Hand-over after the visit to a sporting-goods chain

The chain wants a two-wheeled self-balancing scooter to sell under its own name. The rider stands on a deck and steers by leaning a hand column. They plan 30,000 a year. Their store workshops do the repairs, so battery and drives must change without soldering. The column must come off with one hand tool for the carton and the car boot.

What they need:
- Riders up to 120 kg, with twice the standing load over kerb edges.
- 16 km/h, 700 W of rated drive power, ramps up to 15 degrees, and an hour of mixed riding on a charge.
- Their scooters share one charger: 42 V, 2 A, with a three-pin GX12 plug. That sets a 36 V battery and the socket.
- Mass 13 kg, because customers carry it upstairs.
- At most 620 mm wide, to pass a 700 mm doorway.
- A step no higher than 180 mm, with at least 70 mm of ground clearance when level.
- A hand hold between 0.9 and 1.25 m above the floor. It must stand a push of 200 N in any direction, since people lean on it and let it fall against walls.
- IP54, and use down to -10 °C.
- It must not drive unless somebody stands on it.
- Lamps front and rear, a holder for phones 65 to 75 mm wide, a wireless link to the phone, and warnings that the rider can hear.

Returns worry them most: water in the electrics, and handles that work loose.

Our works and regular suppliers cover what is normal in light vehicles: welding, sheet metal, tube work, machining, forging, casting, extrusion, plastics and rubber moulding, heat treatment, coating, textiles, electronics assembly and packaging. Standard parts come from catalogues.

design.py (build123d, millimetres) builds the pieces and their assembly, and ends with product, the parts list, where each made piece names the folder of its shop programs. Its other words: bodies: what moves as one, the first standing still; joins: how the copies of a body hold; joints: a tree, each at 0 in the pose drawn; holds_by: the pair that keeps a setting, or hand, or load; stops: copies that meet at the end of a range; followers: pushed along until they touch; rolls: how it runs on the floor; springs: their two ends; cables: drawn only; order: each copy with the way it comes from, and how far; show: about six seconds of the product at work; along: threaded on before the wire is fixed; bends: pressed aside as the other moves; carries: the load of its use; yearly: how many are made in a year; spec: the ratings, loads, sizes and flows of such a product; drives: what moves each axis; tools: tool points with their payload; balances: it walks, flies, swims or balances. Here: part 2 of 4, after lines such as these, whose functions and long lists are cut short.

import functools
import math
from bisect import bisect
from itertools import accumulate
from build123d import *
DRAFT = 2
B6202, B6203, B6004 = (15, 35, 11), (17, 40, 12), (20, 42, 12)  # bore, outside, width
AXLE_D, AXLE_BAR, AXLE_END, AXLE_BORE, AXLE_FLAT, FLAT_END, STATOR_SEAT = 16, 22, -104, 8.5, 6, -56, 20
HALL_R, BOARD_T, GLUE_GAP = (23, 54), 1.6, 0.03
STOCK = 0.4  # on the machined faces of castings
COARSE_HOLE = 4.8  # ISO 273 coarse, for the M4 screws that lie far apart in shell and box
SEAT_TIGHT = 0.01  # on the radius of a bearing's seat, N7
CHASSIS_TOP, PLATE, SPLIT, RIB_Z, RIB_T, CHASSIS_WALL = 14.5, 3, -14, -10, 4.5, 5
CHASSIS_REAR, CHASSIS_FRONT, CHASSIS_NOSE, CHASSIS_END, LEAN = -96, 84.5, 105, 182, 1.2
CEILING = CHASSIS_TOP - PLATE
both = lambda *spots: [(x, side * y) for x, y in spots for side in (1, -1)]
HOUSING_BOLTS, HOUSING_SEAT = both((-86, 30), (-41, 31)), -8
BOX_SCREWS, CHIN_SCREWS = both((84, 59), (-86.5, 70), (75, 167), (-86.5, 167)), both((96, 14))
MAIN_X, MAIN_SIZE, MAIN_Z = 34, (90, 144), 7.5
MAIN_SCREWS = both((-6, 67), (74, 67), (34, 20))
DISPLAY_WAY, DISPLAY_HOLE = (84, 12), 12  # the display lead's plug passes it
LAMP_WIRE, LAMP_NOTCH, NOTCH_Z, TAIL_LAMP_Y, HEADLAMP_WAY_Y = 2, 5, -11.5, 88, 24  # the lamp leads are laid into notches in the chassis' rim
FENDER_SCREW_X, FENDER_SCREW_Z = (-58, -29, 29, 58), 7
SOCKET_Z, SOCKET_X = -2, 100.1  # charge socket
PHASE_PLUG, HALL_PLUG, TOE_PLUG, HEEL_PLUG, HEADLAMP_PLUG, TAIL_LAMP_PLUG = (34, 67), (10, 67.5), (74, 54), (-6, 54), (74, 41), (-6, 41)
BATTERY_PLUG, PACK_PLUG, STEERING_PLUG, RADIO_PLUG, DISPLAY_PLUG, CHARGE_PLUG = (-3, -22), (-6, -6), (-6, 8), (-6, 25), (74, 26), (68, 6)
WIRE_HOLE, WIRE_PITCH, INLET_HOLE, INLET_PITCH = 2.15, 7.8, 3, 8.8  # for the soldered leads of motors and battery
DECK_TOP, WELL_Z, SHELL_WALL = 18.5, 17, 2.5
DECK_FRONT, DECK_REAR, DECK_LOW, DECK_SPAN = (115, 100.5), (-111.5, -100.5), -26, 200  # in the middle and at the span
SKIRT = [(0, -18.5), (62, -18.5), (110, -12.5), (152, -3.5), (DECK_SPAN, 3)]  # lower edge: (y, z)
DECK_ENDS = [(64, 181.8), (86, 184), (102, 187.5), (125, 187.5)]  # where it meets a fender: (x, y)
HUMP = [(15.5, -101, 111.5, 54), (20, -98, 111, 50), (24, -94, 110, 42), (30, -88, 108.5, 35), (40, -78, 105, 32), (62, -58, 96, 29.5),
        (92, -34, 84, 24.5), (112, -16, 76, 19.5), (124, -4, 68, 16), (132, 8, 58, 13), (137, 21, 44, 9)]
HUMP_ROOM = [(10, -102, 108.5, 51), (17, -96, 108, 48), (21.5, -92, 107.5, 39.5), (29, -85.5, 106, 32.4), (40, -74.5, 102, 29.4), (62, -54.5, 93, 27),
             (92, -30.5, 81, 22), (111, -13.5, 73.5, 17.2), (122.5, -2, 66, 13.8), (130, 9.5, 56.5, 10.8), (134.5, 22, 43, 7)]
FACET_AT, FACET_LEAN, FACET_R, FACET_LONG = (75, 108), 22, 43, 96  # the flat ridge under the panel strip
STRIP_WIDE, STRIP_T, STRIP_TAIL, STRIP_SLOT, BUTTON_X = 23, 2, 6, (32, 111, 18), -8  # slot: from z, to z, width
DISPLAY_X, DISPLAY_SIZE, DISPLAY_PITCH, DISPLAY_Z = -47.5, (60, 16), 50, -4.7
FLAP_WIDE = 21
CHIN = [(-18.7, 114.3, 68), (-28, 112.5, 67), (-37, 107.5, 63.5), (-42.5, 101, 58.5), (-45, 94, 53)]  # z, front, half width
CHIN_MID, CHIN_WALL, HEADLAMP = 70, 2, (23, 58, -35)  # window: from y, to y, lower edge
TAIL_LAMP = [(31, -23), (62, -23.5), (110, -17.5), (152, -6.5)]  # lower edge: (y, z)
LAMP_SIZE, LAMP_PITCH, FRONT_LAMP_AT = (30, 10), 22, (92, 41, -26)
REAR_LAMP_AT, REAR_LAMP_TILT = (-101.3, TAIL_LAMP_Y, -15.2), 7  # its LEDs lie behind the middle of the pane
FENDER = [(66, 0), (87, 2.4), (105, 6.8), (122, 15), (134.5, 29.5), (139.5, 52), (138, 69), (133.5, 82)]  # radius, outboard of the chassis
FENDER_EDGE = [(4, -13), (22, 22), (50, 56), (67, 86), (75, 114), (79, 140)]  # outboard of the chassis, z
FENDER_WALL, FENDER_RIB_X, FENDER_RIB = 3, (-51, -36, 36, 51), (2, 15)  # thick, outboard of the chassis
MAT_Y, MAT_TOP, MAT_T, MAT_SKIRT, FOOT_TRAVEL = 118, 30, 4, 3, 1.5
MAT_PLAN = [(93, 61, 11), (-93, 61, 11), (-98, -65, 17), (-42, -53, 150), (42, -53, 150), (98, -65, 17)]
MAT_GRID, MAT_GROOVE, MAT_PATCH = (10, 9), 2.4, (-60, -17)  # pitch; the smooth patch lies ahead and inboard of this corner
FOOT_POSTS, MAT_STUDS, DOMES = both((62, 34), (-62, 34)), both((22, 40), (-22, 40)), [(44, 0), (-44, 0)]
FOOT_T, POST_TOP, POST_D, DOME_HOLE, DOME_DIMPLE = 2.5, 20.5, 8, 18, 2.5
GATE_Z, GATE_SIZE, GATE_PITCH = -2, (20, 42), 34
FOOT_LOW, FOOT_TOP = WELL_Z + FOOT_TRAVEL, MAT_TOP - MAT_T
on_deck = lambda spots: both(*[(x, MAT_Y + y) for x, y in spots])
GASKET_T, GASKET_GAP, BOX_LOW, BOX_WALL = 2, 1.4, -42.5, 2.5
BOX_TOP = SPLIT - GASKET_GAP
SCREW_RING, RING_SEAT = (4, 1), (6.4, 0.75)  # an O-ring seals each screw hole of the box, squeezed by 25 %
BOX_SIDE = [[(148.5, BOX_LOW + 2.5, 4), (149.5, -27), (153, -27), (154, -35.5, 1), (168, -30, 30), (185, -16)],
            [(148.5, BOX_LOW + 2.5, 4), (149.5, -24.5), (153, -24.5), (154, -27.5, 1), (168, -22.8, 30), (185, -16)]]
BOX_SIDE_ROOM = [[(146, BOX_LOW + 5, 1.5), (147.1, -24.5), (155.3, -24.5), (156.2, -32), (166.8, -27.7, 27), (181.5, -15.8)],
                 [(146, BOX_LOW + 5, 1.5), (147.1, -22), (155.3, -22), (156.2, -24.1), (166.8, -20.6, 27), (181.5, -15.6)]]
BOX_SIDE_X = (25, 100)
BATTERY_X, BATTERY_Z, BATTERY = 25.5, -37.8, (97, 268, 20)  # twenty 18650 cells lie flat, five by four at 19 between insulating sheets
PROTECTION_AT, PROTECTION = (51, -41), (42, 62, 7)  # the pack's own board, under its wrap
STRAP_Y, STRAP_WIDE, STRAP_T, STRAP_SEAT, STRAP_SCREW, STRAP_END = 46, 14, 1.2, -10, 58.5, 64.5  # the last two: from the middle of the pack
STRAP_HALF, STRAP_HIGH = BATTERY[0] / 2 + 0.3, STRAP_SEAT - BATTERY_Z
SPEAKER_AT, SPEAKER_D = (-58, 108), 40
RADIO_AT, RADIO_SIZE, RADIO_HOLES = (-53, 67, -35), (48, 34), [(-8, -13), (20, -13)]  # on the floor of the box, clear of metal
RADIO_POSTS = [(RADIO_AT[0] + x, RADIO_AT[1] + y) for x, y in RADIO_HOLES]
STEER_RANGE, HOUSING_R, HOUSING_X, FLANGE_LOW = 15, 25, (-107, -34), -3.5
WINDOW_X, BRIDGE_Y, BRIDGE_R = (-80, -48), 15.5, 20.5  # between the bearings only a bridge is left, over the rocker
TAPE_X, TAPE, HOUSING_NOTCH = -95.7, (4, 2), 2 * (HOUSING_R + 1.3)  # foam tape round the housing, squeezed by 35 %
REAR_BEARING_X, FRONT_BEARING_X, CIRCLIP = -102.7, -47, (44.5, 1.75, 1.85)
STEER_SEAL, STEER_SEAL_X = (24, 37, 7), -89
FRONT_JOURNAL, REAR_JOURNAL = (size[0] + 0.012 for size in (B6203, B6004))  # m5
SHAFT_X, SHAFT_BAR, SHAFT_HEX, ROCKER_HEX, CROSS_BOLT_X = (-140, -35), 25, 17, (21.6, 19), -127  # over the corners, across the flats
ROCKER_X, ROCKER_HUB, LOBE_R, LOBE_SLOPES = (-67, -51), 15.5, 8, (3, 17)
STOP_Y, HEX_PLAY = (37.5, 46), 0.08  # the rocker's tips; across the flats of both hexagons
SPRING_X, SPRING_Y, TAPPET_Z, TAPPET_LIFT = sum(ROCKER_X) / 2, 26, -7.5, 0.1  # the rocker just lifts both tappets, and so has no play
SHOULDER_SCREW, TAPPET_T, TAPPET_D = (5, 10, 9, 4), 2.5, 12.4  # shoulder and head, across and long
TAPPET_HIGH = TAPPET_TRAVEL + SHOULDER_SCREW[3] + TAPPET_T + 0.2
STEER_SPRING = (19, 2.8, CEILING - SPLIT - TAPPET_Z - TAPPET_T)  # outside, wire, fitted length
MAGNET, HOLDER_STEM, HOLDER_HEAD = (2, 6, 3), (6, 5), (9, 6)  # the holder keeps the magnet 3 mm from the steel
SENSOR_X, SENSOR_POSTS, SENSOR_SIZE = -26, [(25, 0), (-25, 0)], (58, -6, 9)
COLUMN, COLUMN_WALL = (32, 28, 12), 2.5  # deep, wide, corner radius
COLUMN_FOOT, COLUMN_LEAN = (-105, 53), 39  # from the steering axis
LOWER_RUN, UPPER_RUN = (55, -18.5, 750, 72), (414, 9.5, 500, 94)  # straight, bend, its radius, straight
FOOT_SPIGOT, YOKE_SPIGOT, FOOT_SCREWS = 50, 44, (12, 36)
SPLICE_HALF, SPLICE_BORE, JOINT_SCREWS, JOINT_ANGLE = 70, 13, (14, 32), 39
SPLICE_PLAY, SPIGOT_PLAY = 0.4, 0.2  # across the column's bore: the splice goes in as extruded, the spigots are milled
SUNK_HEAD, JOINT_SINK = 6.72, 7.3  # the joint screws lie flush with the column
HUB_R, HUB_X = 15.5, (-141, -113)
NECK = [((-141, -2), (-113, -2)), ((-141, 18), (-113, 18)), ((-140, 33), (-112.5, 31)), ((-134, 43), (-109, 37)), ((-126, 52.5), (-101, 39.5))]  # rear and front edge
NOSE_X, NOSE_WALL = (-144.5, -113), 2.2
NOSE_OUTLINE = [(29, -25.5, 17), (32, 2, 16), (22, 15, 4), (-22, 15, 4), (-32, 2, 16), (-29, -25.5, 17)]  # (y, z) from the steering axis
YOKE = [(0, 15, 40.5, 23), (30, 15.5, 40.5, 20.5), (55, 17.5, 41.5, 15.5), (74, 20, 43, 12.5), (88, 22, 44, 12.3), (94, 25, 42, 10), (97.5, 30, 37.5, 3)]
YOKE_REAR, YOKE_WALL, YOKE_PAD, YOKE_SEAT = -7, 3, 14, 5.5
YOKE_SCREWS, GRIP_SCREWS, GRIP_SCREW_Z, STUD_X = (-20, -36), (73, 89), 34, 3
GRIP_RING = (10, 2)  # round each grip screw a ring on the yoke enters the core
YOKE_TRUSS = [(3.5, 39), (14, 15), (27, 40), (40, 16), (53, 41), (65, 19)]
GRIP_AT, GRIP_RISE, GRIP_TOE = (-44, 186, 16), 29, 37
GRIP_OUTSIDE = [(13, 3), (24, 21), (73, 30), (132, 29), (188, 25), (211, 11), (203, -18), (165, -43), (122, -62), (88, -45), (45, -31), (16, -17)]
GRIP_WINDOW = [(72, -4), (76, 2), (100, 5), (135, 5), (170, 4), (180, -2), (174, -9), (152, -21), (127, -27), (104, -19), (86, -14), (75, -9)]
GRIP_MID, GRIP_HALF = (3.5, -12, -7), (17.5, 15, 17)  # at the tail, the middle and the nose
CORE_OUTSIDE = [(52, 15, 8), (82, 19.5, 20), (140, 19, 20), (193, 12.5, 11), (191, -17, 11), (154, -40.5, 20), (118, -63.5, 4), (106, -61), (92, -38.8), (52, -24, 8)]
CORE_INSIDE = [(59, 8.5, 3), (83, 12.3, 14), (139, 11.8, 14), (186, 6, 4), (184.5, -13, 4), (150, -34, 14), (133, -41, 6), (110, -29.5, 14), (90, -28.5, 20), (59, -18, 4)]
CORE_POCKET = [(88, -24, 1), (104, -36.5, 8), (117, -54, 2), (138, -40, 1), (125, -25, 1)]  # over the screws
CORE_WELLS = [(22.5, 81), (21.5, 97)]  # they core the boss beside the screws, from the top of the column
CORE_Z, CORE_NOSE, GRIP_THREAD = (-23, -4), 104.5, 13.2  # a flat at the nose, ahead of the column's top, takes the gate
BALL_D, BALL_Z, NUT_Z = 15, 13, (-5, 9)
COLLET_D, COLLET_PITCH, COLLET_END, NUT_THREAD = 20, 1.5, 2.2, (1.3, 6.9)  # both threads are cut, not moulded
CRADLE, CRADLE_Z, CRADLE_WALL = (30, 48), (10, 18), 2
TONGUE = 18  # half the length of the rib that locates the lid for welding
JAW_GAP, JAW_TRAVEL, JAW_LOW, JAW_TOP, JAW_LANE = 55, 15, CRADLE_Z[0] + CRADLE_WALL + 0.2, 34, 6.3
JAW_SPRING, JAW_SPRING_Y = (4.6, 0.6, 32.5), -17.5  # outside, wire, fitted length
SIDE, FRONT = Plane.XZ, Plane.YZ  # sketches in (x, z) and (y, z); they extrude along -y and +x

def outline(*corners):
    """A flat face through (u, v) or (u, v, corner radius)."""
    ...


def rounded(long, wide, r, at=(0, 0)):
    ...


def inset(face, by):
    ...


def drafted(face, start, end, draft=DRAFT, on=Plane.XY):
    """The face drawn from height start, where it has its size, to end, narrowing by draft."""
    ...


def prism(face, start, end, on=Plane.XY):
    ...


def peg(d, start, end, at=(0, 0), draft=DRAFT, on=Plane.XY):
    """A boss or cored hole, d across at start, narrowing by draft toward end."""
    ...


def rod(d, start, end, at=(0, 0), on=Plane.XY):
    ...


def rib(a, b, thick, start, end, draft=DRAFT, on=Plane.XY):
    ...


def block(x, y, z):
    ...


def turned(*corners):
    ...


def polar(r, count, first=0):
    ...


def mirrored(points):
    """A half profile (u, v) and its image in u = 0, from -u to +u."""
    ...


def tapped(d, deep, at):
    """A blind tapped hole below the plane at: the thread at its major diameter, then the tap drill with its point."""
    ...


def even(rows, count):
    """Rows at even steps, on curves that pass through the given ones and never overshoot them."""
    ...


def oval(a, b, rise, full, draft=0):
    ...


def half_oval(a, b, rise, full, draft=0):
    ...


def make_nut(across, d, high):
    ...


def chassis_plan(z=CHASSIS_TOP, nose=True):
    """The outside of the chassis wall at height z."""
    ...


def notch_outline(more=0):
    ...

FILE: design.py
def box_body(wall):
    """The battery box between the two sloping axle covers; with wall, its inside."""
    sides = list(zip(BOX_SIDE_X, BOX_SIDE_ROOM if wall else BOX_SIDE))
    section = lambda x, side: FRONT.offset(x) * outline(*mirrored([(110, BOX_LOW + wall - 0.02, 300), *side, (side[-1][0], 0)])).outer_wire()
    with BuildPart() as tub:
        add(drafted(inset(chassis_plan(BOX_TOP, False), wall), BOX_TOP, BOX_LOW + wall, 3))
        fillet(tub.faces().sort_by(Axis.Z)[0].edges(), 4.5 - wall)
        add(Solid.make_loft([section(x, side) for x, side in mirrored(sides)], ruled=True), mode=Mode.INTERSECT)
    return tub.part


def make_underside_box():
    floor, seat, posts = BOX_LOW + BOX_WALL, BOX_TOP - BOX_WALL, RADIO_POSTS
    with BuildPart() as box:
        add([box_body(0), drafted(chassis_plan(BOX_TOP), BOX_TOP, seat, 3) & block((60, 120), (-80, 80), (-30, 0))])
        add(box_body(BOX_WALL), mode=Mode.SUBTRACT)
        y = BATTERY[1] / 2 + 1.05
        fences = [rib((BATTERY_X - BATTERY[0] / 2, s * y), (44, s * y), 1.5, floor + 0.5, BOX_TOP - 2, 0.6) for s in (1, -1)]  # they shield the cells from the clamp screws
        spans = [(10 - STRAP_Y, STRAP_Y - 10), (STRAP_Y + 10, 100), (-STRAP_Y - 10, -100)]
        fences += [rib((BATTERY_X + x, a), (BATTERY_X + x, b), 1.6, floor - 1, BATTERY_Z - 0.5, 1) for x in (-32, 0, 32) for a, b in spans]
        fences += [rib((RADIO_AT[0] - 10, RADIO_AT[1] + 14), (RADIO_AT[0] + 16, RADIO_AT[1] + 14), 1.6, floor - 1, RADIO_AT[2], 1)] + [peg(5.4, floor - 1, RADIO_AT[2], at, 1) for at in posts]
        skin = box_body(0.8)
        add(fences + [peg(13.6, BOX_LOW, BOX_TOP, at, 1) & skin for at in BOX_SCREWS] + [peg(SPEAKER_D + 3.6, floor - 1, floor + 4, SPEAKER_AT)])
        add([peg(10, BOX_LOW - 1, seat, at, 1) for at in BOX_SCREWS] + [rod(COARSE_HOLE, seat, BOX_TOP, at) for at in BOX_SCREWS + CHIN_SCREWS], mode=Mode.SUBTRACT)
        add([peg(RING_SEAT[0], BOX_TOP, BOX_TOP - RING_SEAT[1], at) for at in BOX_SCREWS + CHIN_SCREWS] + [peg(1.8, RADIO_AT[2], floor - 0.5, at, 0.5) for at in posts], mode=Mode.SUBTRACT)
        add([peg(SPEAKER_D + 0.6, floor + 4, floor + 1, SPEAKER_AT), peg(SPEAKER_D - 5, floor + 1, floor, SPEAKER_AT)], mode=Mode.SUBTRACT)
        add([rod(3, BOX_LOW - 1, floor, (SPEAKER_AT[0] + u, SPEAKER_AT[1] + v)) for u, v in [(0, 0), *polar(6.5, 6), *polar(13, 12)]], mode=Mode.SUBTRACT)
        add(rod(HOUSING_NOTCH, CHASSIS_REAR - 2, CHASSIS_REAR + 8, (0, SPLIT), FRONT), mode=Mode.SUBTRACT)
    return box.part


def make_gasket():
    with BuildPart() as gasket:
        with BuildSketch():
            add(chassis_plan(BOX_TOP))
            add(inset(chassis_plan(BOX_TOP), 3.6), mode=Mode.SUBTRACT)
            with Locations((CHASSIS_REAR, 0)):
                Rectangle(20, HOUSING_NOTCH, mode=Mode.SUBTRACT)
        extrude(amount=GASKET_T)
    return gasket.part


def make_pad(long, wide, thick):
    with BuildPart() as pad:
        extrude(rounded(long, wide, 3), thick)
    return pad.part


def make_battery():
    (x, y), (long, wide, high) = PROTECTION_AT, PROTECTION
    with BuildPart() as pack:
        Box(*BATTERY, align=(Align.CENTER, Align.CENTER, Align.MIN))
        fillet(pack.edges().filter_by(Axis.Y), 3)
        fillet(pack.faces().filter_by(Axis.Y).edges(), 1.5)
        add(drafted(rounded(long, wide, 4, (x - BATTERY_X, y)), BATTERY[2] - 1, BATTERY[2] + high, 10))
    return pack.part


def make_battery_strap():
    """It hangs the pack from the chassis. z = 0 is its inside, and it runs along y."""
    t, half, high = STRAP_T, STRAP_HALF, STRAP_HIGH
    inside, outside = [(half, 0, t), (half, high, 2 * t), (STRAP_END, high)], [(half + t, -t, 2 * t), (half + t, high - t, t), (STRAP_END, high - t)]
    with BuildPart() as strap:
        add(prism(outline(*mirrored(inside), *mirrored(outside)[::-1]), -STRAP_WIDE / 2, STRAP_WIDE / 2, FRONT))
        add(prism(rounded(STRAP_WIDE, 2 * STRAP_END, 3), -t, high), mode=Mode.INTERSECT)
        add([rod(4.5, -t, high, at) for at in [(0, 0), *both((0, STRAP_SCREW))]], mode=Mode.SUBTRACT)  # the middle one is the die's pilot hole
    return strap.part


def make_speaker():
    r = SPEAKER_D / 2
    with BuildPart() as speaker:
        add(turned((r, 0), (r, -1.2), (17.1, -1.2), (16.7, -3.5), (8.5, -3.5), (8.5, -5.5, 0.5), (0, -5.5), (0, -0.7), (6, -2.2), (17.4, -0.5), (17.4, 0)))
    return speaker.part


def make_board(size, holes=(), d=3.2):
    with BuildPart() as board:
        extrude(rounded(*size, 1.5), BOARD_T)
        if holes:
            with Locations(*holes):
                Hole(d / 2)
    return board.part


MAIN_HOLES = [(x - MAIN_X, y) for x, y in MAIN_SCREWS]
GATE_HOLES, LAMP_HOLES, DISPLAY_HOLES = both((0, GATE_PITCH / 2)), [(way * LAMP_PITCH / 2, 0) for way in (1, -1)], [(way * DISPLAY_PITCH / 2, 0) for way in (1, -1)]


def on_main_board(at, side=1):
    """The board hangs face down, so its y runs against the deck's."""
    return at[0] - MAIN_X, -side * at[1]


def make_main_board():
    with BuildPart() as board:
        add(make_board(MAIN_SIZE, MAIN_HOLES))
        with Locations(*[on_main_board(PHASE_PLUG, side) for side in (1, -1)]), GridLocations(WIRE_PITCH, 0, 3, 1):
            Hole(WIRE_HOLE / 2)
        with Locations(on_main_board(BATTERY_PLUG)), GridLocations(0, INLET_PITCH, 1, 2):
            Hole(INLET_HOLE / 2)
    return board.part


def make_gate_board():
    return make_board(GATE_SIZE, GATE_HOLES)


def make_lamp_board():
    return make_board(LAMP_SIZE, LAMP_HOLES, 2.2)


def make_display_board():
    return make_board(DISPLAY_SIZE, DISPLAY_HOLES, 2.4)


def make_radio_board():
    return make_board(RADIO_SIZE, RADIO_HOLES, 2.4)


def make_sensor_board():
    wide, low, high = SENSOR_SIZE
    with BuildPart() as board:
        extrude(rounded(wide, high - low, 1.5, (0, (low + high) / 2)), BOARD_T)
        with Locations(*SENSOR_POSTS):
            Hole(1.6)
    return board.part


def make_light_gate():  # its beam passes a level slit of 0.5, 8.5 above the board
    with BuildPart() as gate:
        add(block((-3.1, 3.1), (-6.6, 6.6), (0, 10.6)))
        add(block((-4, 4), (-2.5, 2.5), (2.4, 11)), mode=Mode.SUBTRACT)
    return gate.part


def make_charge_socket():  # GX12-3
    with BuildPart() as socket:
        add(turned((0, 1), (4.8, 1), (4.8, 9.5), (5.6, 9.5), (6, 9.1), (6, 0), (7.5, 0), (7.5, -2), (6, -2), (6, -6.5), (0, -6.5)))
        add([rod(1, -10, 7.5, at) for at in polar(2.7, 3, 150)])
    return socket.part


def make_display_grommet():
    """It is slit, and is laid round the lead."""
    hole, bore = DISPLAY_HOLE + 0.2, 2.5
    with BuildPart() as grommet:
        add(turned((bore / 2, 1), (hole / 2 + 1.2, 1, 0.5), (hole / 2 + 1.2, 0), (hole / 2, 0), (hole / 2, -3), (hole / 2 - 0.5, -4), (bore / 2, -4)))
    return grommet.part


def make_lamp_grommet():
    """It is slit, and slides into its notch with the lead in it. A flange on each side holds it in the wall, and the gasket closes it from below."""
    with BuildPart() as grommet:
        add([prism(notch_outline(0.1), -3.9, 0.1), prism(notch_outline(1), 0.1, 1), prism(notch_outline(1), -4.8, -3.9)])
        add(rod(LAMP_WIRE, -5, 2), mode=Mode.SUBTRACT)
    return grommet.part


def make_switch_body():
    with BuildPart() as body:
        add(turned((0, -2.6), (4.6, -2.6), (4.6, 1.5), (6.2, 1.5), (7, 0.7), (7, 0), (6, 0), (6, -12), (5, -12), (5, -18), (0, -18)))
        add([block((x - 0.25, x + 0.25), (-1.1, 1.1), (-23, -18)) for x in (2.5, -2.5)])
    return body.part


def make_switch_button():
    with BuildPart() as button:
        add(turned((0, -1), (4.5, -1), (4.5, 1.8, 0.25), (0, 1.8)))
    return button.part


# ---------------------------------------------------------------- deck shell and what it carries
@functools.cache
def deck_body(wall, top=DECK_TOP):
    def level(z):
        less = wall + (z - DECK_LOW) * math.tan(math.radians(DRAFT))
        bows = [Edge.make_bezier(*[(x - way * less, y, z) for x, y in ((end, -DECK_SPAN), (2 * mid - end, 0), (end, DECK_SPAN))]) for way, (mid, end) in ((1, DECK_FRONT), (-1, DECK_REAR))]
        return Wire([*bows, *(Edge.make_line(bows[0] @ t, bows[1] @ t) for t in (0, 1))])

    with BuildPart() as deck:
        add(Solid.make_loft([level(DECK_LOW), level(top)], ruled=True))
        fillet(deck.faces().sort_by(Axis.Z)[-1].edges().sort_by(SortBy.LENGTH)[2:], 3.5 if top == DECK_TOP else 1.2)
    return deck.part


def below(edge):
    """All that lies under an edge given as (y, z), on both sides."""
    points = [(y, z, 120) for y, z in edge[1:-1]]
    return prism(outline(*mirrored([*points, edge[-1], (edge[-1][0], -80)])), -160, 160, FRONT)


FACET = Plane((FACET_AT[0], 0, FACET_AT[1]), (-math.sin(math.radians(FACET_LEAN)), 0, math.cos(math.radians(FACET_LEAN))), (math.cos(math.radians(FACET_LEAN)), 0, math.sin(math.radians(FACET_LEAN))))


def ridge(out, low, rear):
    """The facet's side view, out above it, in the strip's own (x, z): straight from low, over the crown, and level on for rear."""
    turn = math.radians(90 - FACET_LEAN)
    on_crown = lambda a: Vector((FACET_R + out) * math.sin(a), (FACET_R + out) * math.cos(a) - FACET_R)
    return [Edge.make_line((low, out), (0, out)), Edge.make_three_point_arc(*[on_crown(turn * k / 2) for k in range(3)]),
            Edge.make_line(on_crown(turn), on_crown(turn) + Vector(math.cos(turn), -math.sin(turn)) * rear)]


def hump_body(rows, wall):
    levels = [oval(((a + b) / 2, w, z), ((a + b) / 2, -w, z), ((b - a) / 2, 0, 0), 2.7) for z, a, b, w in even(rows, 30)]
    edges = ridge(-wall, -130, 180)
    crest = Face(Wire([*edges, Edge.make_line(edges[2] @ 1, (-130, -250)), Edge.make_line((-130, -250), edges[0] @ 0)]))
    return Solid.make_loft(levels) & FACET.location * prism(crest, -70, 70, SIDE)


def mat_plan(shrink=0):
    return inset(outline(*MAT_PLAN), shrink)


def left_and_right(shape):
    """A shape drawn about the middle of the left mat, at both mats."""
    return [Rot(0, 0, turn) * Pos(0, MAT_Y, 0) * shape for turn in (0, 180)]


def notch(d, y, z, start, end):
    """An arched opening along x, open downward."""
    with BuildSketch() as arched:
        with Locations((y, z)):
            Circle(d / 2)
            Polygon((-d / 2, 0), (-d / 2 - 1, -30), (d / 2 + 1, -30), (d / 2, 0), align=None)
    return prism(arched.face(), start, end, FRONT)


def shell_ends():
    return drafted(outline(*[(x, side * y) for side in (1, -1) for x, y in mirrored(DECK_ENDS)[::side]]), DECK_LOW, DECK_TOP + 1, 0.6)


def strip_slot(end=FACET_AT[0] + 40):
    low, high, wide = STRIP_SLOT
    return drafted(rounded(wide - 0.6, high - low, 1.5, (0, (low + high) / 2)), FACET_AT[0] - 9, end, -1, FRONT)


def shell_notches():
    return [notch(30, 0, SPLIT, -120, -104), notch(17, 0, SOCKET_Z, 108, 120)]


def make_deck_shell():
    with BuildPart() as shell:
        add(deck_body(0) & shell_ends())
        add(hump_body(HUMP, 0))
        add(deck_body(SHELL_WALL, CHASSIS_TOP), mode=Mode.SUBTRACT)
        add(hump_body(HUMP_ROOM, SHELL_WALL), mode=Mode.SUBTRACT)
        add(below(SKIRT), mode=Mode.SUBTRACT)
        add(left_and_right(drafted(mat_plan(-1), DECK_TOP + 3, WELL_Z, 5)), mode=Mode.SUBTRACT)
        add([peg(POST_D, WELL_Z, POST_TOP, at, 1) for at in on_deck(FOOT_POSTS)])
        add([peg(COARSE_HOLE, CHASSIS_TOP, POST_TOP, at, -1) for at in on_deck(FOOT_POSTS)] + [rod(DOME_HOLE, CHASSIS_TOP, WELL_Z, at) for at in on_deck(DOMES)], mode=Mode.SUBTRACT)
        add([strip_slot(), *shell_notches()], mode=Mode.SUBTRACT)
    return shell.part


def make_panel_strip():
    outer, inner = ridge(STRIP_T, -FACET_LONG, STRIP_TAIL), ridge(0.1, -FACET_LONG - 0.1, STRIP_TAIL)
    band = Face(Wire([*outer, *inner, Edge.make_line(outer[0] @ 0, inner[0] @ 0), Edge.make_line(outer[2] @ 1, inner[2] @ 1)]))
    with BuildPart() as strip:
        add(prism(band, -20, 20, SIDE))
        add(drafted(rounded(200, STRIP_WIDE + 0.8, 2, (-30, 0)), -40, 5, 0.7), mode=Mode.INTERSECT)
        posts = [(DISPLAY_X + x, y) for x, y in DISPLAY_HOLES]
        add([peg(5, 1, DISPLAY_Z, at, 1) for at in posts])
        add([peg(1.8, DISPLAY_Z, 0.9, at, 0.5) for at in posts] + [rod(12.2, -2, 4, (BUTTON_X, 0))], mode=Mode.SUBTRACT)
    return strip.part


@functools.cache
def chin_body(wall):
    rows = [(z + wall * k / (len(CHIN) - 1), x - wall * (1 - 0.15 * k), w - wall * (1 - 0.15 * k)) for k, (z, x, w) in enumerate(CHIN)]
    rows[0] = (rows[0][0] + bool(wall), *rows[0][1:])
    return Solid.make_loft([half_oval((CHIN_MID - wall, w, z), (CHIN_MID - wall, -w, z), (x - CHIN_MID + wall, 0, 0), 4) for z, x, w in even(rows, 10)])


def headlamp_window(more):
    y0, y1, low = HEADLAMP
    return outline((y0 - more - 0.6, CHIN[0][0] + 2), (y0 - more, low - more, 4), (y1 + more - 1, low - more + 1.5, 6), (y1 + more + 0.6, CHIN[0][0] + 2))


def make_chin():
    seat = BOX_TOP - BOX_WALL
    with BuildPart() as chin:
        add(chin_body(0))
        add(chin_body(CHIN_WALL), mode=Mode.SUBTRACT)
        add([peg(13.4, CHIN[-1][0], seat, at, 1) & (chin_body(0.7) + block((80, 110), (-30, 30), (-25, 0))) for at in CHIN_SCREWS])
        add([peg(9.8, CHIN[-1][0] - 1, seat - CHIN_WALL, at, 1) for at in CHIN_SCREWS] + [rod(4.5, seat - 3, seat, at) for at in CHIN_SCREWS], mode=Mode.SUBTRACT)
        window = prism(headlamp_window(0), 90, 125, FRONT)
        add([window, window.mirror(Plane.XZ), prism(outline((60, -50), (CHASSIS_FRONT - 0.9, -50), (CHASSIS_FRONT - 0.4, -10), (60, -10)), -80, 80, SIDE)], mode=Mode.SUBTRACT)
    return chin.part


def lamp_posts(at, wall_x, tilt=0):
    """Two posts from a lens to its board, each with a pin that passes through the board."""
    (x, y, z), a = at, math.radians(tilt)
    spots, through = [(y + u * math.cos(a), z + u * math.sin(a)) for u, v in LAMP_HOLES], x + math.copysign(BOARD_T + 0.5, x - wall_x)
    return [peg(4.4, wall_x, x, spot, 1, FRONT) for spot in spots] + [rod(2.1, x, through, spot, FRONT) for spot in spots]


def behind_sill(ahead):
    """The lens's back runs straight down at its lower edge, which would else be a knife."""
    level = chin_body(CHIN_WALL + 2).split(Plane.XY.offset(HEADLAMP[2] + 3)).faces().sort_by(Axis.Z)[0]
    return Solid.extrude(Pos(ahead, 0, 0.5) * level, (0, 0, -10))


def make_front_lens(side=1):
    with BuildPart() as lens:
        add(chin_body(0) & drafted(headlamp_window(-0.15), 90, 125, 0.6, FRONT))
        add(chin_body(CHIN_WALL + 0.1) & drafted(headlamp_window(1.8).moved(Pos(0, 5)), 90, 125, 0.6, FRONT))
        add([chin_body(CHIN_WALL + 2), behind_sill(-0.1)], mode=Mode.SUBTRACT)
        add([post & chin_body(1.2) for post in lamp_posts(FRONT_LAMP_AT, 116)])
        add(prism(outline((85, CHIN[0][0] - 0.05), (125, CHIN[0][0] - 0.8), (125, 0), (85, 0)), -80, 80, SIDE), mode=Mode.SUBTRACT)
        if side < 0:
            mirror(about=Plane.XZ, mode=Mode.REPLACE)
    return lens.part


def make_rear_lens(side=1):
    """A pane under the skirt's edge, on a flange that is glued behind the skirt."""
    (y0, z0), *bends, (y1, z1) = TAIL_LAMP
    low = [(y0, z0), *[(*at, 120) for at in bends], (y1, z1)]
    pane = outline(*low, (y1, SKIRT[3][1] - 0.25), *[(u, v - 0.1, 120) for u, v in SKIRT[2:0:-1]], (y0, SKIRT[0][1] - 0.1))
    flange = outline(*low, *[(u, v + 5.5) for u, v in SKIRT[3:0:-1]], (y0, SKIRT[0][1] + 5.5))
    with BuildPart() as lens:
        add([deck_body(-0.3) & drafted(pane, -98, -118, 0.7, FRONT), deck_body(SHELL_WALL + 0.1) & drafted(flange, -98, -118, 0.7, FRONT)])
        add(deck_body(SHELL_WALL + 1.5), mode=Mode.SUBTRACT)
        add([post & deck_body(SHELL_WALL + 0.6) for post in lamp_posts(REAR_LAMP_AT, -110, REAR_LAMP_TILT)])
        if side < 0:
            mirror(about=Plane.XZ, mode=Mode.REPLACE)
    return lens.part


def flap_line(out):
    """The front of skirt and chin on the centre line, as (x, z)."""
    skirt = [(DECK_FRONT[0] - (z - DECK_LOW) * math.tan(math.radians(DRAFT)) + out, z) for z in (DECK_TOP - 2, CHIN[0][0])]
    return skirt + [(x + 0.25 + out * (1 - 0.15 * k), z - out * 0.22 * k, 14) for k, (z, x, w) in enumerate(CHIN) if 0 < k < 3] + [(CHIN[3][1] + 0.3 + out * 0.5, CHIN[3][0] - 0.3 - out * 0.8)]


def make_charge_flap():
    with BuildPart() as flap:
        add(prism(outline(*flap_line(2.2), *flap_line(0)[::-1]), -15, 15, SIDE))
        add(drafted(rounded(FLAP_WIDE + 0.4, 90, 2, (0, -15)), 98, 120, 1, FRONT), mode=Mode.INTERSECT)
        add(peg(9.9, DECK_FRONT[0], SOCKET_X + 7.8, (0, SOCKET_Z), 1, FRONT))  # plug for the socket's mouth
        add(peg(6, SOCKET_X + 7.8, DECK_FRONT[0] - 1, (0, SOCKET_Z), 1, FRONT), mode=Mode.SUBTRACT)
    return flap.part


def fender_body(wall):
    """Turned about the wheel axis and leaned outward by its draft; y = 0 is the chassis' end wall."""
    curve = Edge.make_spline([Vector(*p) for p in FENDER], [(1, 0, 0), (-0.45, 1, 0)])
    points = [curve @ (k / 16) + (curve % (k / 16)).rotate(Axis.Z, 90) * wall for k in range(17)]
    edges = [Edge.make_line((0, wall), points[0]), Edge.make_spline(points, [curve % 0, curve % 1]), Edge.make_line(points[-1], (0, points[-1].Y + 5 * wall)), Edge.make_line((0, points[-1].Y + 5 * wall), (0, wall))]
    return Rot(-LEAN, 0, 0) * Rot(0, 90, 0) * Solid.revolve(Face(Wire(edges)), 360, Axis.Y)


def under_fender(lift=0):
    edge = [(y, z + lift) for y, z in FENDER_EDGE]
    return prism(outline((-10, edge[0][1]), edge[0], *[(*p, 80) for p in edge[1:-1]], edge[-1], (100, 160), (100, -160), (-10, -160)), -160, 160, FRONT)


def fender_ribs():
    """On the wheel's side, beside the screws. They run from the foot up into the shoulder."""
    thick, out = FENDER_RIB
    low = FENDER_EDGE[0][1]
    side_view = prism(outline((0, low + 0.5), (FENDER_WALL + 0.5, low + 0.6), (out, FENDER_SCREW_Z + 1, 8), (out, 125), (0, 125)), -70, 70, FRONT)
    return [rib((x, low), (x, 125), thick + 0.1, 0, -out - 1, 1, SIDE) & side_view & fender_body(FENDER_WALL / 2) for x in FENDER_RIB_X]


def fender_notch():
    return Rot(0, 0, 90) * notch(AXLE_D + 3, 0, 0, -5, 8)


def make_fender():
    with BuildPart() as fender:
        add(fender_body(0))
        add([fender_body(FENDER_WALL), under_fender(), fender_notch()], mode=Mode.SUBTRACT)
        add(fender_ribs())
        add([rod(4.8, 2, -6, (x, FENDER_SCREW_Z), SIDE) for x in FENDER_SCREW_X], mode=Mode.SUBTRACT)
    return fender.part


def make_mat(side=1):
    (dx, dy), (patch_x, patch_y), low = MAT_GRID, MAT_PATCH, MAT_TOP - 1
    with BuildSketch() as grooves:
        with GridLocations(dx, 0, 19, 1):
            Rectangle(MAT_GROOVE, 140)
        with GridLocations(0, dy, 1, 13):
            Rectangle(200, MAT_GROOVE)
        add(mat_plan(6.5), mode=Mode.INTERSECT)
        with Locations((patch_x + MAT_GROOVE / 2, patch_y - 1 - MAT_GROOVE / 2)):
            Rectangle(200, 80, align=(Align.MIN, Align.MAX), mode=Mode.SUBTRACT)
    with BuildPart() as mat:
        add(drafted(mat_plan(), FOOT_LOW, MAT_TOP, 3))
        fillet(mat.faces().sort_by(Axis.Z)[-1].edges(), 4)
        add(drafted(mat_plan(MAT_SKIRT), FOOT_LOW, FOOT_TOP, 3), mode=Mode.SUBTRACT)
        extrude(Pos(0, 0, low) * grooves.sketch, 2, dir=(0, 0, 1), mode=Mode.SUBTRACT)
        neck = FOOT_TOP - FOOT_T
        with Locations(*MAT_STUDS):
            add(turned((0, FOOT_TOP), (2.5, FOOT_TOP), (2.5, neck), (3.1, neck), (1.8, neck - 3), (0, neck - 3)))
        if side < 0:
            mirror(about=Plane.XZ, mode=Mode.REPLACE)
    return mat.part


def make_foot_plate():
    low = FOOT_TOP - FOOT_T
    with BuildPart() as plate:
        add(drafted(mat_plan(MAT_SKIRT + 0.1), FOOT_LOW, FOOT_TOP, 3))
        add(drafted(mat_plan(MAT_SKIRT + 1.9), FOOT_LOW, low, 3), mode=Mode.SUBTRACT)
        ribs = [((x, -49 - 0.14 * max(abs(x) - 40, 0)), (x, 57)) for x in (-78, -29, -10, 10, 29, 78)] + [((-91, y), (91, y)) for y in (-19, 19)] + [((-91, y), (91, y)) for y in (-46, 48)]
        add([rib(a, b, 1.5, low + 0.5, FOOT_LOW, 1) for a, b in ribs] + [peg(17, low + 0.5, FOOT_LOW, at) for at in FOOT_POSTS])
        add([peg(13.4, FOOT_TOP, POST_TOP, at) for at in FOOT_POSTS] + [rod(POST_D + 0.5, FOOT_LOW, POST_TOP, at) for at in FOOT_POSTS] + [rod(5, low, FOOT_TOP, at) for at in MAT_STUDS], mode=Mode.SUBTRACT)
    return plate.part


def make_dome():
    """It seals shell and chassis like a grommet; its pin drops into the light gate. Drawn 0.3 into the foot plate, which it lifts."""
    r, top, tip = DOME_HOLE / 2, FOOT_TOP - FOOT_T + 0.3, GATE_Z + 9.6
    with BuildPart() as dome:
        add(turned((0, top - DOME_DIMPLE), (1, top - DOME_DIMPLE), (1.2, top), (3.5, top), (r - 0.5, WELL_Z + 1.2), (r + 2, WELL_Z + 1.2, 0.5), (r + 2, WELL_Z), (r, WELL_Z), (r, CEILING), (r + 0.5, CEILING), (r - 0.3, CEILING - 1.5),
                   (r - 1, CEILING - 1.5), (r - 1.2, WELL_Z + 0.3), (3, top - 1.4), (2.1, top - 1.6), (1.75, tip), (0, tip)))
    return dome.part


# ---------------------------------------------------------------- steering; origin on the steering axis
def housing_bores(stock=0):
    """(radius, x) from each end to the window: the seats of rear bearing and seal, and that of the front bearing, which has no shoulder."""
    (rear, front), lean, lead = HOUSING_X, 1.5 * stock, 0.5 * (not stock)
    big, seal, small = B6004[1] / 2 - SEAT_TIGHT - stock, STEER_SEAL[1] / 2 - stock, B6203[1] / 2 - SEAT_TIGHT - stock
    step, floor, groove = REAR_BEARING_X + B6004[2] - stock, STEER_SEAL_X + STEER_SEAL[2] - stock, REAR_BEARING_X - CIRCLIP[2]
    mouth = [(big, rear)] if stock else [(big + lead, rear), (big, rear + lead), (big, groove), (CIRCLIP[0] / 2, groove), (CIRCLIP[0] / 2, REAR_BEARING_X), (big, REAR_BEARING_X)]
    seat = [(seal, step)] if stock else [(seal + lead, step), (seal, step + 2 * lead)]
    nose = B6203[1] / 2 + 0.6  # a cast lead-in
    return [*mouth, (big - lean, step), *seat, (seal - lean, floor), (15.6, floor), (15.5, WINDOW_X[0] + 1)], [(nose, front), (small, front - nose + small), (small - lean, WINDOW_X[1] - 1)]


def under_bridge(r):
    """What the lower die reaches above the parting, out to the radius r; beyond the barrel, that takes in the bridge."""
    a, b = WINDOW_X
    return prism(outline(*mirrored([(BRIDGE_Y + 0.6, 0), (BRIDGE_Y - 0.3, 30)])), a - 1, b + 1, FRONT) & rod(2 * r, a - 1, b + 1, on=FRONT)


def housing_window():
    """All that the lower and the upper die take out between the bearings."""
    a, b = WINDOW_X
    lower, upper = (prism(outline((a - 0.7, -z), (b + 0.7, -z), (b - 0.7, z), (a + 0.7, z)), -45, 45, SIDE) for z in (30, -30))
    return [lower - (under_bridge(40) - under_bridge(BRIDGE_R)), upper - under_bridge(40)]


def make_steering_housing(cast=False):
    (rear, front), along_x, seat = HOUSING_X, FRONT.location, HOUSING_SEAT - SPLIT
    with BuildPart() as housing:
        add(along_x * turned((0, rear), (HOUSING_R, rear, 1), (HOUSING_R, front, 1), (0, front)))
        add([drafted(rounded(long, 2 * y + 12, 4, (x, 0)), 0, z) for (x, y), long in zip(HOUSING_BOLTS[::2], (11, 13.6)) for z in (seat, FLANGE_LOW)])
        add([rod(6.4, front - 3, SENSOR_X, at, FRONT) for at in SENSOR_POSTS])
        add([*housing_window(), *[along_x * turned((0, bore[0][1]), *bore, (0, bore[-1][1])) for bore in housing_bores(STOCK * cast)]], mode=Mode.SUBTRACT)
        add([peg(6.6, 0, z, at, -DRAFT) for at in HOUSING_BOLTS for z in (seat, FLANGE_LOW)], mode=Mode.SUBTRACT)
        if not cast:
            add([tapped(3, 5.5, FRONT.offset(SENSOR_X).shift_origin((SENSOR_X, *at))) for at in SENSOR_POSTS], mode=Mode.SUBTRACT)
    return housing.part

def shaft_profile():
    """(radius, x) from the magnet's end to the column's. The seal runs on the collar."""
    (rear, front), a, b, c, d = SHAFT_X, FRONT_JOURNAL / 2, ROCKER_HEX[0] / 2, STEER_SEAL[0] / 2, REAR_JOURNAL / 2
    collar = REAR_BEARING_X + B6004[2]
    return [(a - 0.6, front), (a, front - 0.6), (a, FRONT_BEARING_X), (b - 0.8, FRONT_BEARING_X), (b, FRONT_BEARING_X - 0.8), (b, ROCKER_X[0]), (b + 0.3, ROCKER_X[0]), (c, ROCKER_X[0] - 2.5),
            (c, collar), (d, collar), (d, REAR_BEARING_X + 0.3), (d - 0.1, REAR_BEARING_X + 0.2), (d - 0.1, rear + 1.5), (d - 1.6, rear)]


def make_steering_shaft():
    (rear, front), (stem, deep) = SHAFT_X, HOLDER_STEM
    with BuildPart() as shaft:
        add(FRONT.location * turned((0, front - deep - 0.5), (stem / 2, front - deep - 0.5), (stem / 2, front), *shaft_profile(), (0, rear)))
        for across, start, end in ((SHAFT_HEX, rear, REAR_BEARING_X + 0.2), (ROCKER_HEX[1], front, ROCKER_X[0])):
            with BuildSketch(FRONT.offset(start)):
                Circle(SHAFT_BAR)
                RegularPolygon((across - HEX_PLAY) / 2, 6, major_radius=False, mode=Mode.SUBTRACT)
            extrude(amount=end - start, mode=Mode.SUBTRACT)
        add(rod(6, -10, 10, (CROSS_BOLT_X, 0)), mode=Mode.SUBTRACT)  # M6: the cross screw draws the flat against the socket
    return shaft.part


def make_magnet_holder():
    """z = 0 lies on the shaft's end."""
    (stem, deep), (head, high), pocket = HOLDER_STEM, HOLDER_HEAD, MAGNET[1] / 2 + 0.05
    r, floor = stem / 2 - 0.04, high - MAGNET[2]
    with BuildPart() as holder:
        add(turned((1.5, -deep), (r - 0.45, -deep), (r - 0.05, 0.4 - deep), (r, 0), (head / 2, 0), (head / 2 - 0.1, high), (pocket + 0.05, high), (pocket, floor), (2.2, floor), (1.4, 0)))
    return holder.part


def rocker_outline():
    """A crowned lobe lies under each tappet. The tips slope by the steering range, so that they land flat on the braces."""
    (start, tip), lean, (inner, outer) = STOP_Y, math.radians(STEER_RANGE), map(math.radians, LOBE_SLOPES)
    reach, aside = LOBE_R / math.cos((inner + outer) / 2), (outer - inner) / 2
    y, z = SPRING_Y + reach * math.sin(aside), TAPPET_Z - LOBE_R + reach * math.cos(aside)
    stop = lambda at: (at, (HOUSING_SEAT - SPLIT - at * math.sin(lean)) / math.cos(lean))
    dip = start - 2
    arm = [(12, -22.7, 20), (tip, -13.6, 1.5), stop(tip), stop(start), (dip, z - (dip - y) * math.tan(outer), 1.5), (y, z, LOBE_R), (ROCKER_HUB, z - (y - ROCKER_HUB) * math.tan(inner), 1.5)]
    return outline(*mirrored([*arm, (ROCKER_HUB, ROCKER_HUB + 0.5, ROCKER_HUB - 0.5)]))


def rocker_key():
    with BuildSketch() as key:
        Circle(ROCKER_HEX[0] / 2 + 0.05)
        RegularPolygon(ROCKER_HEX[1] / 2, 6, major_radius=False, mode=Mode.INTERSECT)
    return key.face()


def make_rocker():
    with BuildPart() as rocker:
        add(prism(rocker_outline(), *ROCKER_X, FRONT))
        add(prism(rocker_key(), *ROCKER_X, FRONT), mode=Mode.SUBTRACT)
    return rocker.part


def tappet_radii():
    """The bore on the screw's shoulder, that on its head, the stem inside the spring, and the spring's seat."""
    return SHOULDER_SCREW[0] / 2 + 0.05, SHOULDER_SCREW[2] / 2 + 0.1, TAPPET_D / 2, STEER_SPRING[0] / 2


def make_tappet():
    (a, b, c, d), web = tappet_radii(), TAPPET_HIGH - TAPPET_T
    with BuildPart() as tappet:
        add(turned((b, 0), (d, 0), (d, TAPPET_T), (c, TAPPET_T), (c, TAPPET_HIGH), (a, TAPPET_HIGH), (a, web), (b, web)))
    return tappet.part


def run_path(run):
    """A column's centre line in (x, z), starting up z, and the place of its upper end."""
    first, bend, r, last = run
    a, way = math.radians(abs(bend)), math.copysign(1, bend)
    on_bend = lambda t: Vector(way * r * (1 - math.cos(t)), 0, first + r * math.sin(t))
    end = on_bend(a) + Vector(way * math.sin(a), 0, math.cos(a)) * last
    return Wire([Edge.make_line((0, 0, 0), on_bend(0)), Edge.make_three_point_arc(on_bend(0), on_bend(a / 2), on_bend(a)), Edge.make_line(on_bend(a), end)]), Location(end, (0, bend, 0))


FOOT = Location((COLUMN_FOOT[0], 0, COLUMN_FOOT[1]), (0, COLUMN_LEAN, 0))
LOWER_END, UPPER_END = run_path(LOWER_RUN)[1], run_path(UPPER_RUN)[1]
TOP_LEAN = COLUMN_LEAN + LOWER_RUN[1] + UPPER_RUN[1]


def from_rear(s):
    """A screw's seat on the rear face of a column, s along it."""
    return Plane((-COLUMN[0] / 2, 0, s), (0, 1, 0), (-1, 0, 0))


def joint_seats():
    """The four screws under the joint, on the column's rear corners."""
    (deep, wide, r), a = COLUMN, math.radians(JOINT_ANGLE)
    ways = [Vector(-math.cos(a), side * math.sin(a), 0) for side in (1, -1)]
    return [Plane(Vector(r - deep / 2, math.copysign(wide / 2 - r, way.Y), -s) + way * r, (0, 0, 1), way) for s in JOINT_SCREWS for way in ways]


def column_tube(run):
    with BuildPart() as tube:
        with BuildSketch():
            RectangleRounded(*COLUMN)
            RectangleRounded(COLUMN[0] - 2 * COLUMN_WALL, COLUMN[1] - 2 * COLUMN_WALL, COLUMN[2] - COLUMN_WALL, mode=Mode.SUBTRACT)
        sweep(path=run_path(run)[0])
    return tube.part


def make_lower_column():
    with BuildPart() as column:
        add(column_tube(LOWER_RUN))
        sunk = turned((0, 1), (JOINT_SINK / 2 + 1, 1), (1.7, 1.7 - JOINT_SINK / 2), (1.7, -5), (0, -5))
        add([rod(6.6, 1, -6, on=from_rear(s)) for s in FOOT_SCREWS] + [LOWER_END * seat.location * sunk for seat in joint_seats()], mode=Mode.SUBTRACT)
    return column.part


def make_upper_column():
    with BuildPart() as column:
        add(column_tube(UPPER_RUN))
        add([UPPER_END * rod(5.5, 1, -6, on=from_rear(s)) for s in YOKE_SCREWS], mode=Mode.SUBTRACT)
    return column.part


SPLICE = tuple(size - k * (COLUMN_WALL + SPLICE_PLAY / 2) for size, k in zip(COLUMN, (2, 2, 1)))
SPIGOT = (*(size - 2 * COLUMN_WALL - SPIGOT_PLAY for size in COLUMN[:2]), 11)  # the plugs of socket and yoke


def make_splice():
    with BuildPart() as splice:
        with BuildSketch():
            RectangleRounded(*SPLICE)
            Circle(SPLICE_BORE / 2, mode=Mode.SUBTRACT)
        extrude(amount=SPLICE_HALF, both=True)
        chamfer([edge for end in splice.faces().filter_by(Plane.XY) for edge in end.outer_wire().edges()], 1)
        add([rod(3, 0, -11.5, on=seat) for seat in joint_seats()], mode=Mode.SUBTRACT)
    return splice.part


def spigot(levels, across):
    """The blank of a plug that fills a column's end: (s, how much slimmer than the column) at each level. Its halves part across the given axis."""
    half = lambda less: (Vector(COLUMN[0] / 2 - less, 0, 0), Vector(0, COLUMN[1] / 2 - less, 0))[::1 if across == "y" else -1]
    return Solid.make_loft([oval(Vector(0, 0, s) + half(less)[0], Vector(0, 0, s) - half(less)[0], half(less)[1], 2.8, 4) for s, less in levels], ruled=True)


def round_spigot(end):
    """What the mill takes off a plug, from its shoulder at s = 0 on."""
    plug = prism(rounded(*SPIGOT), 0, end)
    return prism(rounded(50, 46, 20), 0, end) - plug.chamfer(1, None, plug.faces().sort_by(Axis.Z)[-1 if end > 0 else 0].edges())


def make_column_socket(forged=False):
    (rear, front), stock, tip = HUB_X, 2 * STOCK, FOOT_SPIGOT
    mouth = [(FOOT * Pos(way * (COLUMN[0] / 2 - 0.1), 0, 0)).position for way in (-1, 1)]
    edges = [(Vector(a[0] + 0.3, 0, a[1]), Vector(b[0] - 0.3, 0, b[1])) for a, b in NECK] + [mouth]
    hub = [(0, rear - stock - 1.2), (HUB_R, rear - stock, 2), (HUB_R, front, 1.5), (13.3, front + 0.4), (13.2, REAR_BEARING_X + stock), (0, REAR_BEARING_X + stock + 1.1)]
    with BuildPart() as socket:
        add(Solid.make_loft([oval(a, b, (0, COLUMN[1] / 2 - 0.1, 0), 2.8, 4) for a, b in edges]))
        add([FRONT.location * turned(*hub), FOOT * spigot([(0, 0.1), (20, 1.2), (tip, 1.2)], "y")])
        add(FOOT * prism(outline((-20, tip - 1.5), (0, tip - 0.1), (20, tip - 1.5), (20, tip + 5), (-20, tip + 5)), -20, 20, FRONT), mode=Mode.SUBTRACT)
        if not forged:
            add([rod(32, rear - 5, rear, on=FRONT), rod(28, REAR_BEARING_X, REAR_BEARING_X + 5, on=FRONT), FOOT * round_spigot(tip)], mode=Mode.SUBTRACT)
            with BuildSketch(FRONT):
                RegularPolygon(SHAFT_HEX / 2, 6, major_radius=False)
            extrude(amount=-150, mode=Mode.SUBTRACT)
            add([rod(6.6, -20, 0, (CROSS_BOLT_X, 0)), rod(11, -20, 1.5 - HUB_R, (CROSS_BOLT_X, 0))], mode=Mode.SUBTRACT)
            add([FOOT * tapped(6, 18, from_rear(s)) for s in FOOT_SCREWS], mode=Mode.SUBTRACT)
    return socket.part


def neck_gap():
    """Where the socket's neck passes the nose cover: through its rear wall, and through its top."""
    (rear, front), wide = NOSE_X, COLUMN[1] / 2 + 0.6
    return [drafted(outline((-wide, 8.7), (-wide, 30), (wide, 30), (wide, 8.7)), rear + NOSE_WALL + 0.5, rear - 1, -1, FRONT),
            drafted(outline((-wide - 0.6, 4), (-wide - 0.6, 30), (wide + 0.6, 30), (wide + 0.6, 4)), front + 1, rear + NOSE_WALL, 0.7, FRONT)]


def screw_gap():
    """Through which the cross screw comes out."""
    return drafted(outline((-6, -30), (6, -30), (6, -HUB_R - 4), (-6, -HUB_R - 4)), NOSE_X[1] + 1, CROSS_BOLT_X - 6, 1, FRONT)


def make_nose_cover():
    (rear, front), face = NOSE_X, outline(*NOSE_OUTLINE)
    with BuildPart() as cover:
        add(drafted(face, front, rear, 3, FRONT))
        fillet(cover.faces().sort_by(Axis.X)[0].edges(), 2)
        add(drafted(inset(face, NOSE_WALL), front, rear + NOSE_WALL, 3, FRONT), mode=Mode.SUBTRACT)
        add(FRONT.location * turned((HUB_R + 0.05, rear + 1), (HUB_R + 1.9, rear + 1), (HUB_R + 1.7, rear + 11), (HUB_R + 0.15, rear + 11)))  # collar round the hub
        add([*neck_gap(), screw_gap()], mode=Mode.SUBTRACT)
    return cover.part


# ---------------------------------------------------------------- handlebar; origin at the top of the column
def yoke_body(wall):
    rows = [(y - wall * (y > 90), low + wall * (1 - 0.6 * (y > 95)), high - wall * (1 - 0.6 * (y > 95)), front - wall) for y, low, high, front in YOKE]
    rear = YOKE_REAR - bool(wall)
    return Solid.make_loft([half_oval((rear, y, low), (rear, y, high), (front - rear, 0, 0), 3.6, DRAFT) for y, low, high, front in even(mirrored(rows), 31)])


def stud_seat():
    return Plane((STUD_X, 0, YOKE[0][2] - 1))


def under_yoke():
    """All that lies below the step between the arms and the stem."""
    return prism(outline((-60, 14), (40, 12.6), (40, -90), (-60, -90)), -40, 40, SIDE)


def yoke_pockets():
    """One cores the neck from the rear; two core the spigot from the front and leave a rear wall for its screws."""
    ahead = lambda x: Rot(0, TOP_LEAN, 0) * block((x, 80), (-20, 20), (-80, 80))
    neck = drafted(outline(*mirrored([(8.5, -4.5, 2), (9, 13, 6), (4.5, 25, 2)])), -25, 17.5, 1, FRONT) - ahead(10)
    return neck, [drafted(rounded(14.5, high - low, 2, (0, (low + high) / 2)), 15, -35, 1, FRONT) & ahead(-6.5) for low, high in ((-27, -10), (-60, -30))]


def make_yoke(cast=False):
    tilt = Rot(0, TOP_LEAN, 0)
    ribs = [rib((side * a[0], a[1]), (side * b[0], b[1]), 3.2, 24, YOKE_REAR, 1.2, FRONT) for a, b in zip(YOKE_TRUSS, YOKE_TRUSS[1:]) for side in (1, -1)]
    ribs.append(drafted(outline((-6, 32.5), (6, 32.5), (2, 45), (-2, 45)), 24, YOKE_REAR, 1.2, FRONT))
    ribs += [drafted(outline((side * 65, 10), (side * 99, 10), (side * 99, 50), (side * 65, 50)), 24, YOKE_SEAT, 2, FRONT) for side in (1, -1)]  # flat seats for the grips' screws
    stem = tilt * spigot([(-YOKE_SPIGOT, 2), (-24, 2), (0, 0.1), (32, 0.1)], "x")
    with BuildPart() as yoke:
        add([yoke_body(0), stem & prism(outline((-50, -60), (19, -60), (19, -15), (22, 20), (5, 26), (-5, 26), (-20, 5), (-50, 5)), -20, 20, SIDE)])
        add(drafted(rounded(COLUMN[1] + 0.8, 8, 0.5, (0, YOKE[0][1])), YOKE_REAR, 9, 1, FRONT) - under_yoke())
        screws = [(side * y, GRIP_SCREW_Z) for y in GRIP_SCREWS for side in (1, -1)]
        add([drafted(rounded(29, 14.6, 6, (side * sum(GRIP_SCREWS) / 2, GRIP_SCREW_Z)), 2, YOKE_PAD, DRAFT, FRONT) for side in (1, -1)])
        add([peg(GRIP_RING[0] - 0.1, YOKE_PAD, YOKE_PAD + GRIP_RING[1], at, 3, FRONT) for at in screws])
        add(yoke_body(YOKE_WALL) - ribs, mode=Mode.SUBTRACT)
        add([peg(6.4, YOKE_PAD + GRIP_RING[1], YOKE_SEAT, at, -DRAFT, FRONT) for at in screws] + [peg(12, YOKE_SEAT, YOKE_REAR, at, -DRAFT, FRONT) for at in screws], mode=Mode.SUBTRACT)
        neck, lightening = yoke_pockets()
        add([neck, *lightening], mode=Mode.SUBTRACT)
        if not cast:
            add([tilt * round_spigot(-YOKE_SPIGOT), *[tilt * rod(5, 0, -13, on=from_rear(s)) for s in YOKE_SCREWS], rod(11, 0, 3, on=stud_seat()), rod(6, 0, -9, on=stud_seat())], mode=Mode.SUBTRACT)
    return yoke.part


GRIP = Pos(*GRIP_AT) * Rot(0, -GRIP_RISE, 0) * Rot(0, 0, -GRIP_TOE)


def along_grip(sizes, x):
    """A size that runs through its values at the tail, the middle and the nose."""
    (a, b, c), t = sizes, x / 100 - 1
    return b + (c - a) / 2 * t + ((a + c) / 2 - b) * t * t


def yoke_room():
    """Where the yoke's end lies, in the grip's own place."""
    return GRIP.inverse() * prism(outline((YOKE_PAD, 40), (YOKE_PAD, YOKE[-1][0] + 0.5, 2), (-30, YOKE[-1][0] + 6), (-30, 40)), 0, 70)


def core_seats():
    return [Plane(GRIP.inverse() * Plane((YOKE_PAD, y, GRIP_SCREW_Z), (0, 1, 0), (-1, 0, 0)).location) for y in GRIP_SCREWS]


def under_core():
    """The core's underside rises toward tail, nose and yoke, as the grip does."""
    low = CORE_Z[0]
    along = prism(outline((0, -180), (0, low + 4.5), (57, low + 4.5), (95, low), (160, low), (200, low + 4), (300, low + 4), (300, -180)), -150, 150, SIDE)
    return along + Rot(0, 0, -15) * prism(outline((-15.5, -50), (-15.5, low), (-25.5, low + 5), (-30, low + 10), (-100, low + 10), (-100, -50)), 40, 200, FRONT)


def core_wall(corners, draft):
    """It leans so that it stands upright on the yoke: then the die parts at right angles to the screws, and a slide can core their holes."""
    face, up = outline(*corners), Plane(GRIP.inverse()).z_dir
    high = CORE_Z[1] - CORE_Z[0]
    top = inset(face, high / up.Z * math.tan(math.radians(draft)))
    return Pos(0, 0, CORE_Z[0]) * Solid.make_loft([face.outer_wire(), Pos(up * high / up.Z) * top.outer_wire()], ruled=True)


def core_pins():
    """They core the screw holes."""
    return [peg(4.7, 0, -GRIP_THREAD - 1.5, on=seat) for seat in core_seats()]


@functools.cache
def make_grip_core(side=1, cast=False):
    (ring, deep), over_screws = GRIP_RING, GRIP.inverse() * block((-50, 100), (0, 150), (GRIP_SCREW_Z + 5.5, 100))
    with BuildPart() as core:
        add(core_wall(CORE_OUTSIDE, DRAFT))
        add([core_wall(CORE_INSIDE, -DRAFT), core_wall(CORE_POCKET, -DRAFT) & over_screws, yoke_room(), under_core()], mode=Mode.SUBTRACT)
        add([GRIP.inverse() * peg(4.4, GRIP_SCREW_Z + 5.5, GRIP_SCREW_Z - 4, at) for at in CORE_WELLS], mode=Mode.SUBTRACT)
        add(GRIP.inverse() * prism(outline((CORE_NOSE, 70), (CORE_NOSE - 0.7, 100), (120, 100), (120, 70)), 0, -150, SIDE), mode=Mode.SUBTRACT)
        if cast:
            add(core_pins(), mode=Mode.SUBTRACT)
        else:
            bore = turned((0, 1), (ring / 2, 1), (ring / 2, -deep - 0.2), (0, -deep - 0.2 - 0.3 * ring))
            add([hole for seat in core_seats() for hole in (tapped(6, GRIP_THREAD, seat), seat.location * bore)], mode=Mode.SUBTRACT)
        if side < 0:
            mirror(about=Plane.XZ, mode=Mode.REPLACE)
    return core.part


@functools.cache
def grip_body():
    """A closed loop of oval sections, each from the window's edge to the outside."""
    def section(outside, window, way):
        a, b = (Vector(x, y, along_grip(GRIP_MID, x)) for x, y in (outside, window))
        rise = Vector(0, 0, way * along_grip(GRIP_HALF, (a.X + b.X) / 2))
        return [a, a + rise * 0.62, a + rise * 1.29, b + rise * 1.29, b + rise * 0.62, b]

    patches = []
    for way in (1, -1):
        rows = [section(*ends, way) for ends in zip(GRIP_OUTSIDE, GRIP_WINDOW)]
        for k in range(len(rows)):
            spans = zip(*(rows[k - back] for back in (3, 2, 1, 0)))
            patches.append(Face.make_bezier_surface([[q, q + (r - p) / 6, r - (s - q) / 6, r] for p, q, r, s in spans]))
    return Solid(Shell(patches)).fix()


def make_grip(side=1):
    with BuildPart() as grip:
        add(grip_body())
        add([yoke_room(), make_grip_core(1, True), *core_pins()], mode=Mode.SUBTRACT)
        if side < 0:
            mirror(about=Plane.XZ, mode=Mode.REPLACE)
    return grip.part


# ---------------------------------------------------------------- phone clamp; origin in the middle of the ball
def make_ball_stud():
    with BuildPart() as stud:
        Sphere(BALL_D / 2)
        add([rod(6, 0, -BALL_Z - 8), Pos(0, 0, -BALL_Z) * make_nut(9, 5, 2.5)])
    return stud.part


def make_clamp_nut(moulded=False):
    (low, top), r = NUT_Z, COLLET_D / 2
    with BuildPart() as nut:
        add(turned((0, low), (8, low), (r + 2.6, -1, 4), (r + 3, top), (0, top)))
        add([peg(COLLET_D + 0.6, top, NUT_THREAD[1]), peg(COLLET_D - COLLET_PITCH + 0.1, top, -1, draft=0.6)], mode=Mode.SUBTRACT)
        if not moulded:
            add(rod(COLLET_D, *NUT_THREAD), mode=Mode.SUBTRACT)
        Sphere(BALL_D / 2, mode=Mode.SUBTRACT)
        add([peg(2.6, top, 0, at, 1) for at in polar(r + 2.2, 12)])
    return nut.part


def jaw_ways():
    """The cradle's inside, and the openings in its ends."""
    (deep, wide), floor = CRADLE, CRADLE_Z[0] + CRADLE_WALL
    return [drafted(rounded(deep - 3.4, wide - 2 * CRADLE_WALL, 0.8), CRADLE_Z[1], floor, 1), drafted(rounded(23.8, wide + 4, 0.5), CRADLE_Z[1], floor, 1)]


def make_cradle(moulded=False):
    (low, top), (deep, wide) = CRADLE_Z, CRADLE
    floor = low + CRADLE_WALL
    with BuildPart() as cradle:
        add([drafted(rounded(deep, wide, 2.5), top, low, 1), peg(COLLET_D + 0.3, low, COLLET_END, draft=0.6) if moulded else rod(COLLET_D, COLLET_END, low)])
        add(jaw_ways(), mode=Mode.SUBTRACT)
        add([rib((0, 1 - wide / 2), (0, wide / 2 - 1), 1.4, floor, top, 0.5)] + [rib((way * JAW_LANE, way * (JAW_SPRING_Y + JAW_SPRING[2])), (way * JAW_LANE, way * (JAW_SPRING_Y + JAW_SPRING[2] + 3)), 4, floor, top, 0.5) for way in (1, -1)])
        add(rib((0, -TONGUE), (0, TONGUE), 1.3, top, top + 0.7))
        Sphere(BALL_D / 2, mode=Mode.SUBTRACT)
        add(peg(13, 0, low), mode=Mode.SUBTRACT)
    return cradle.part
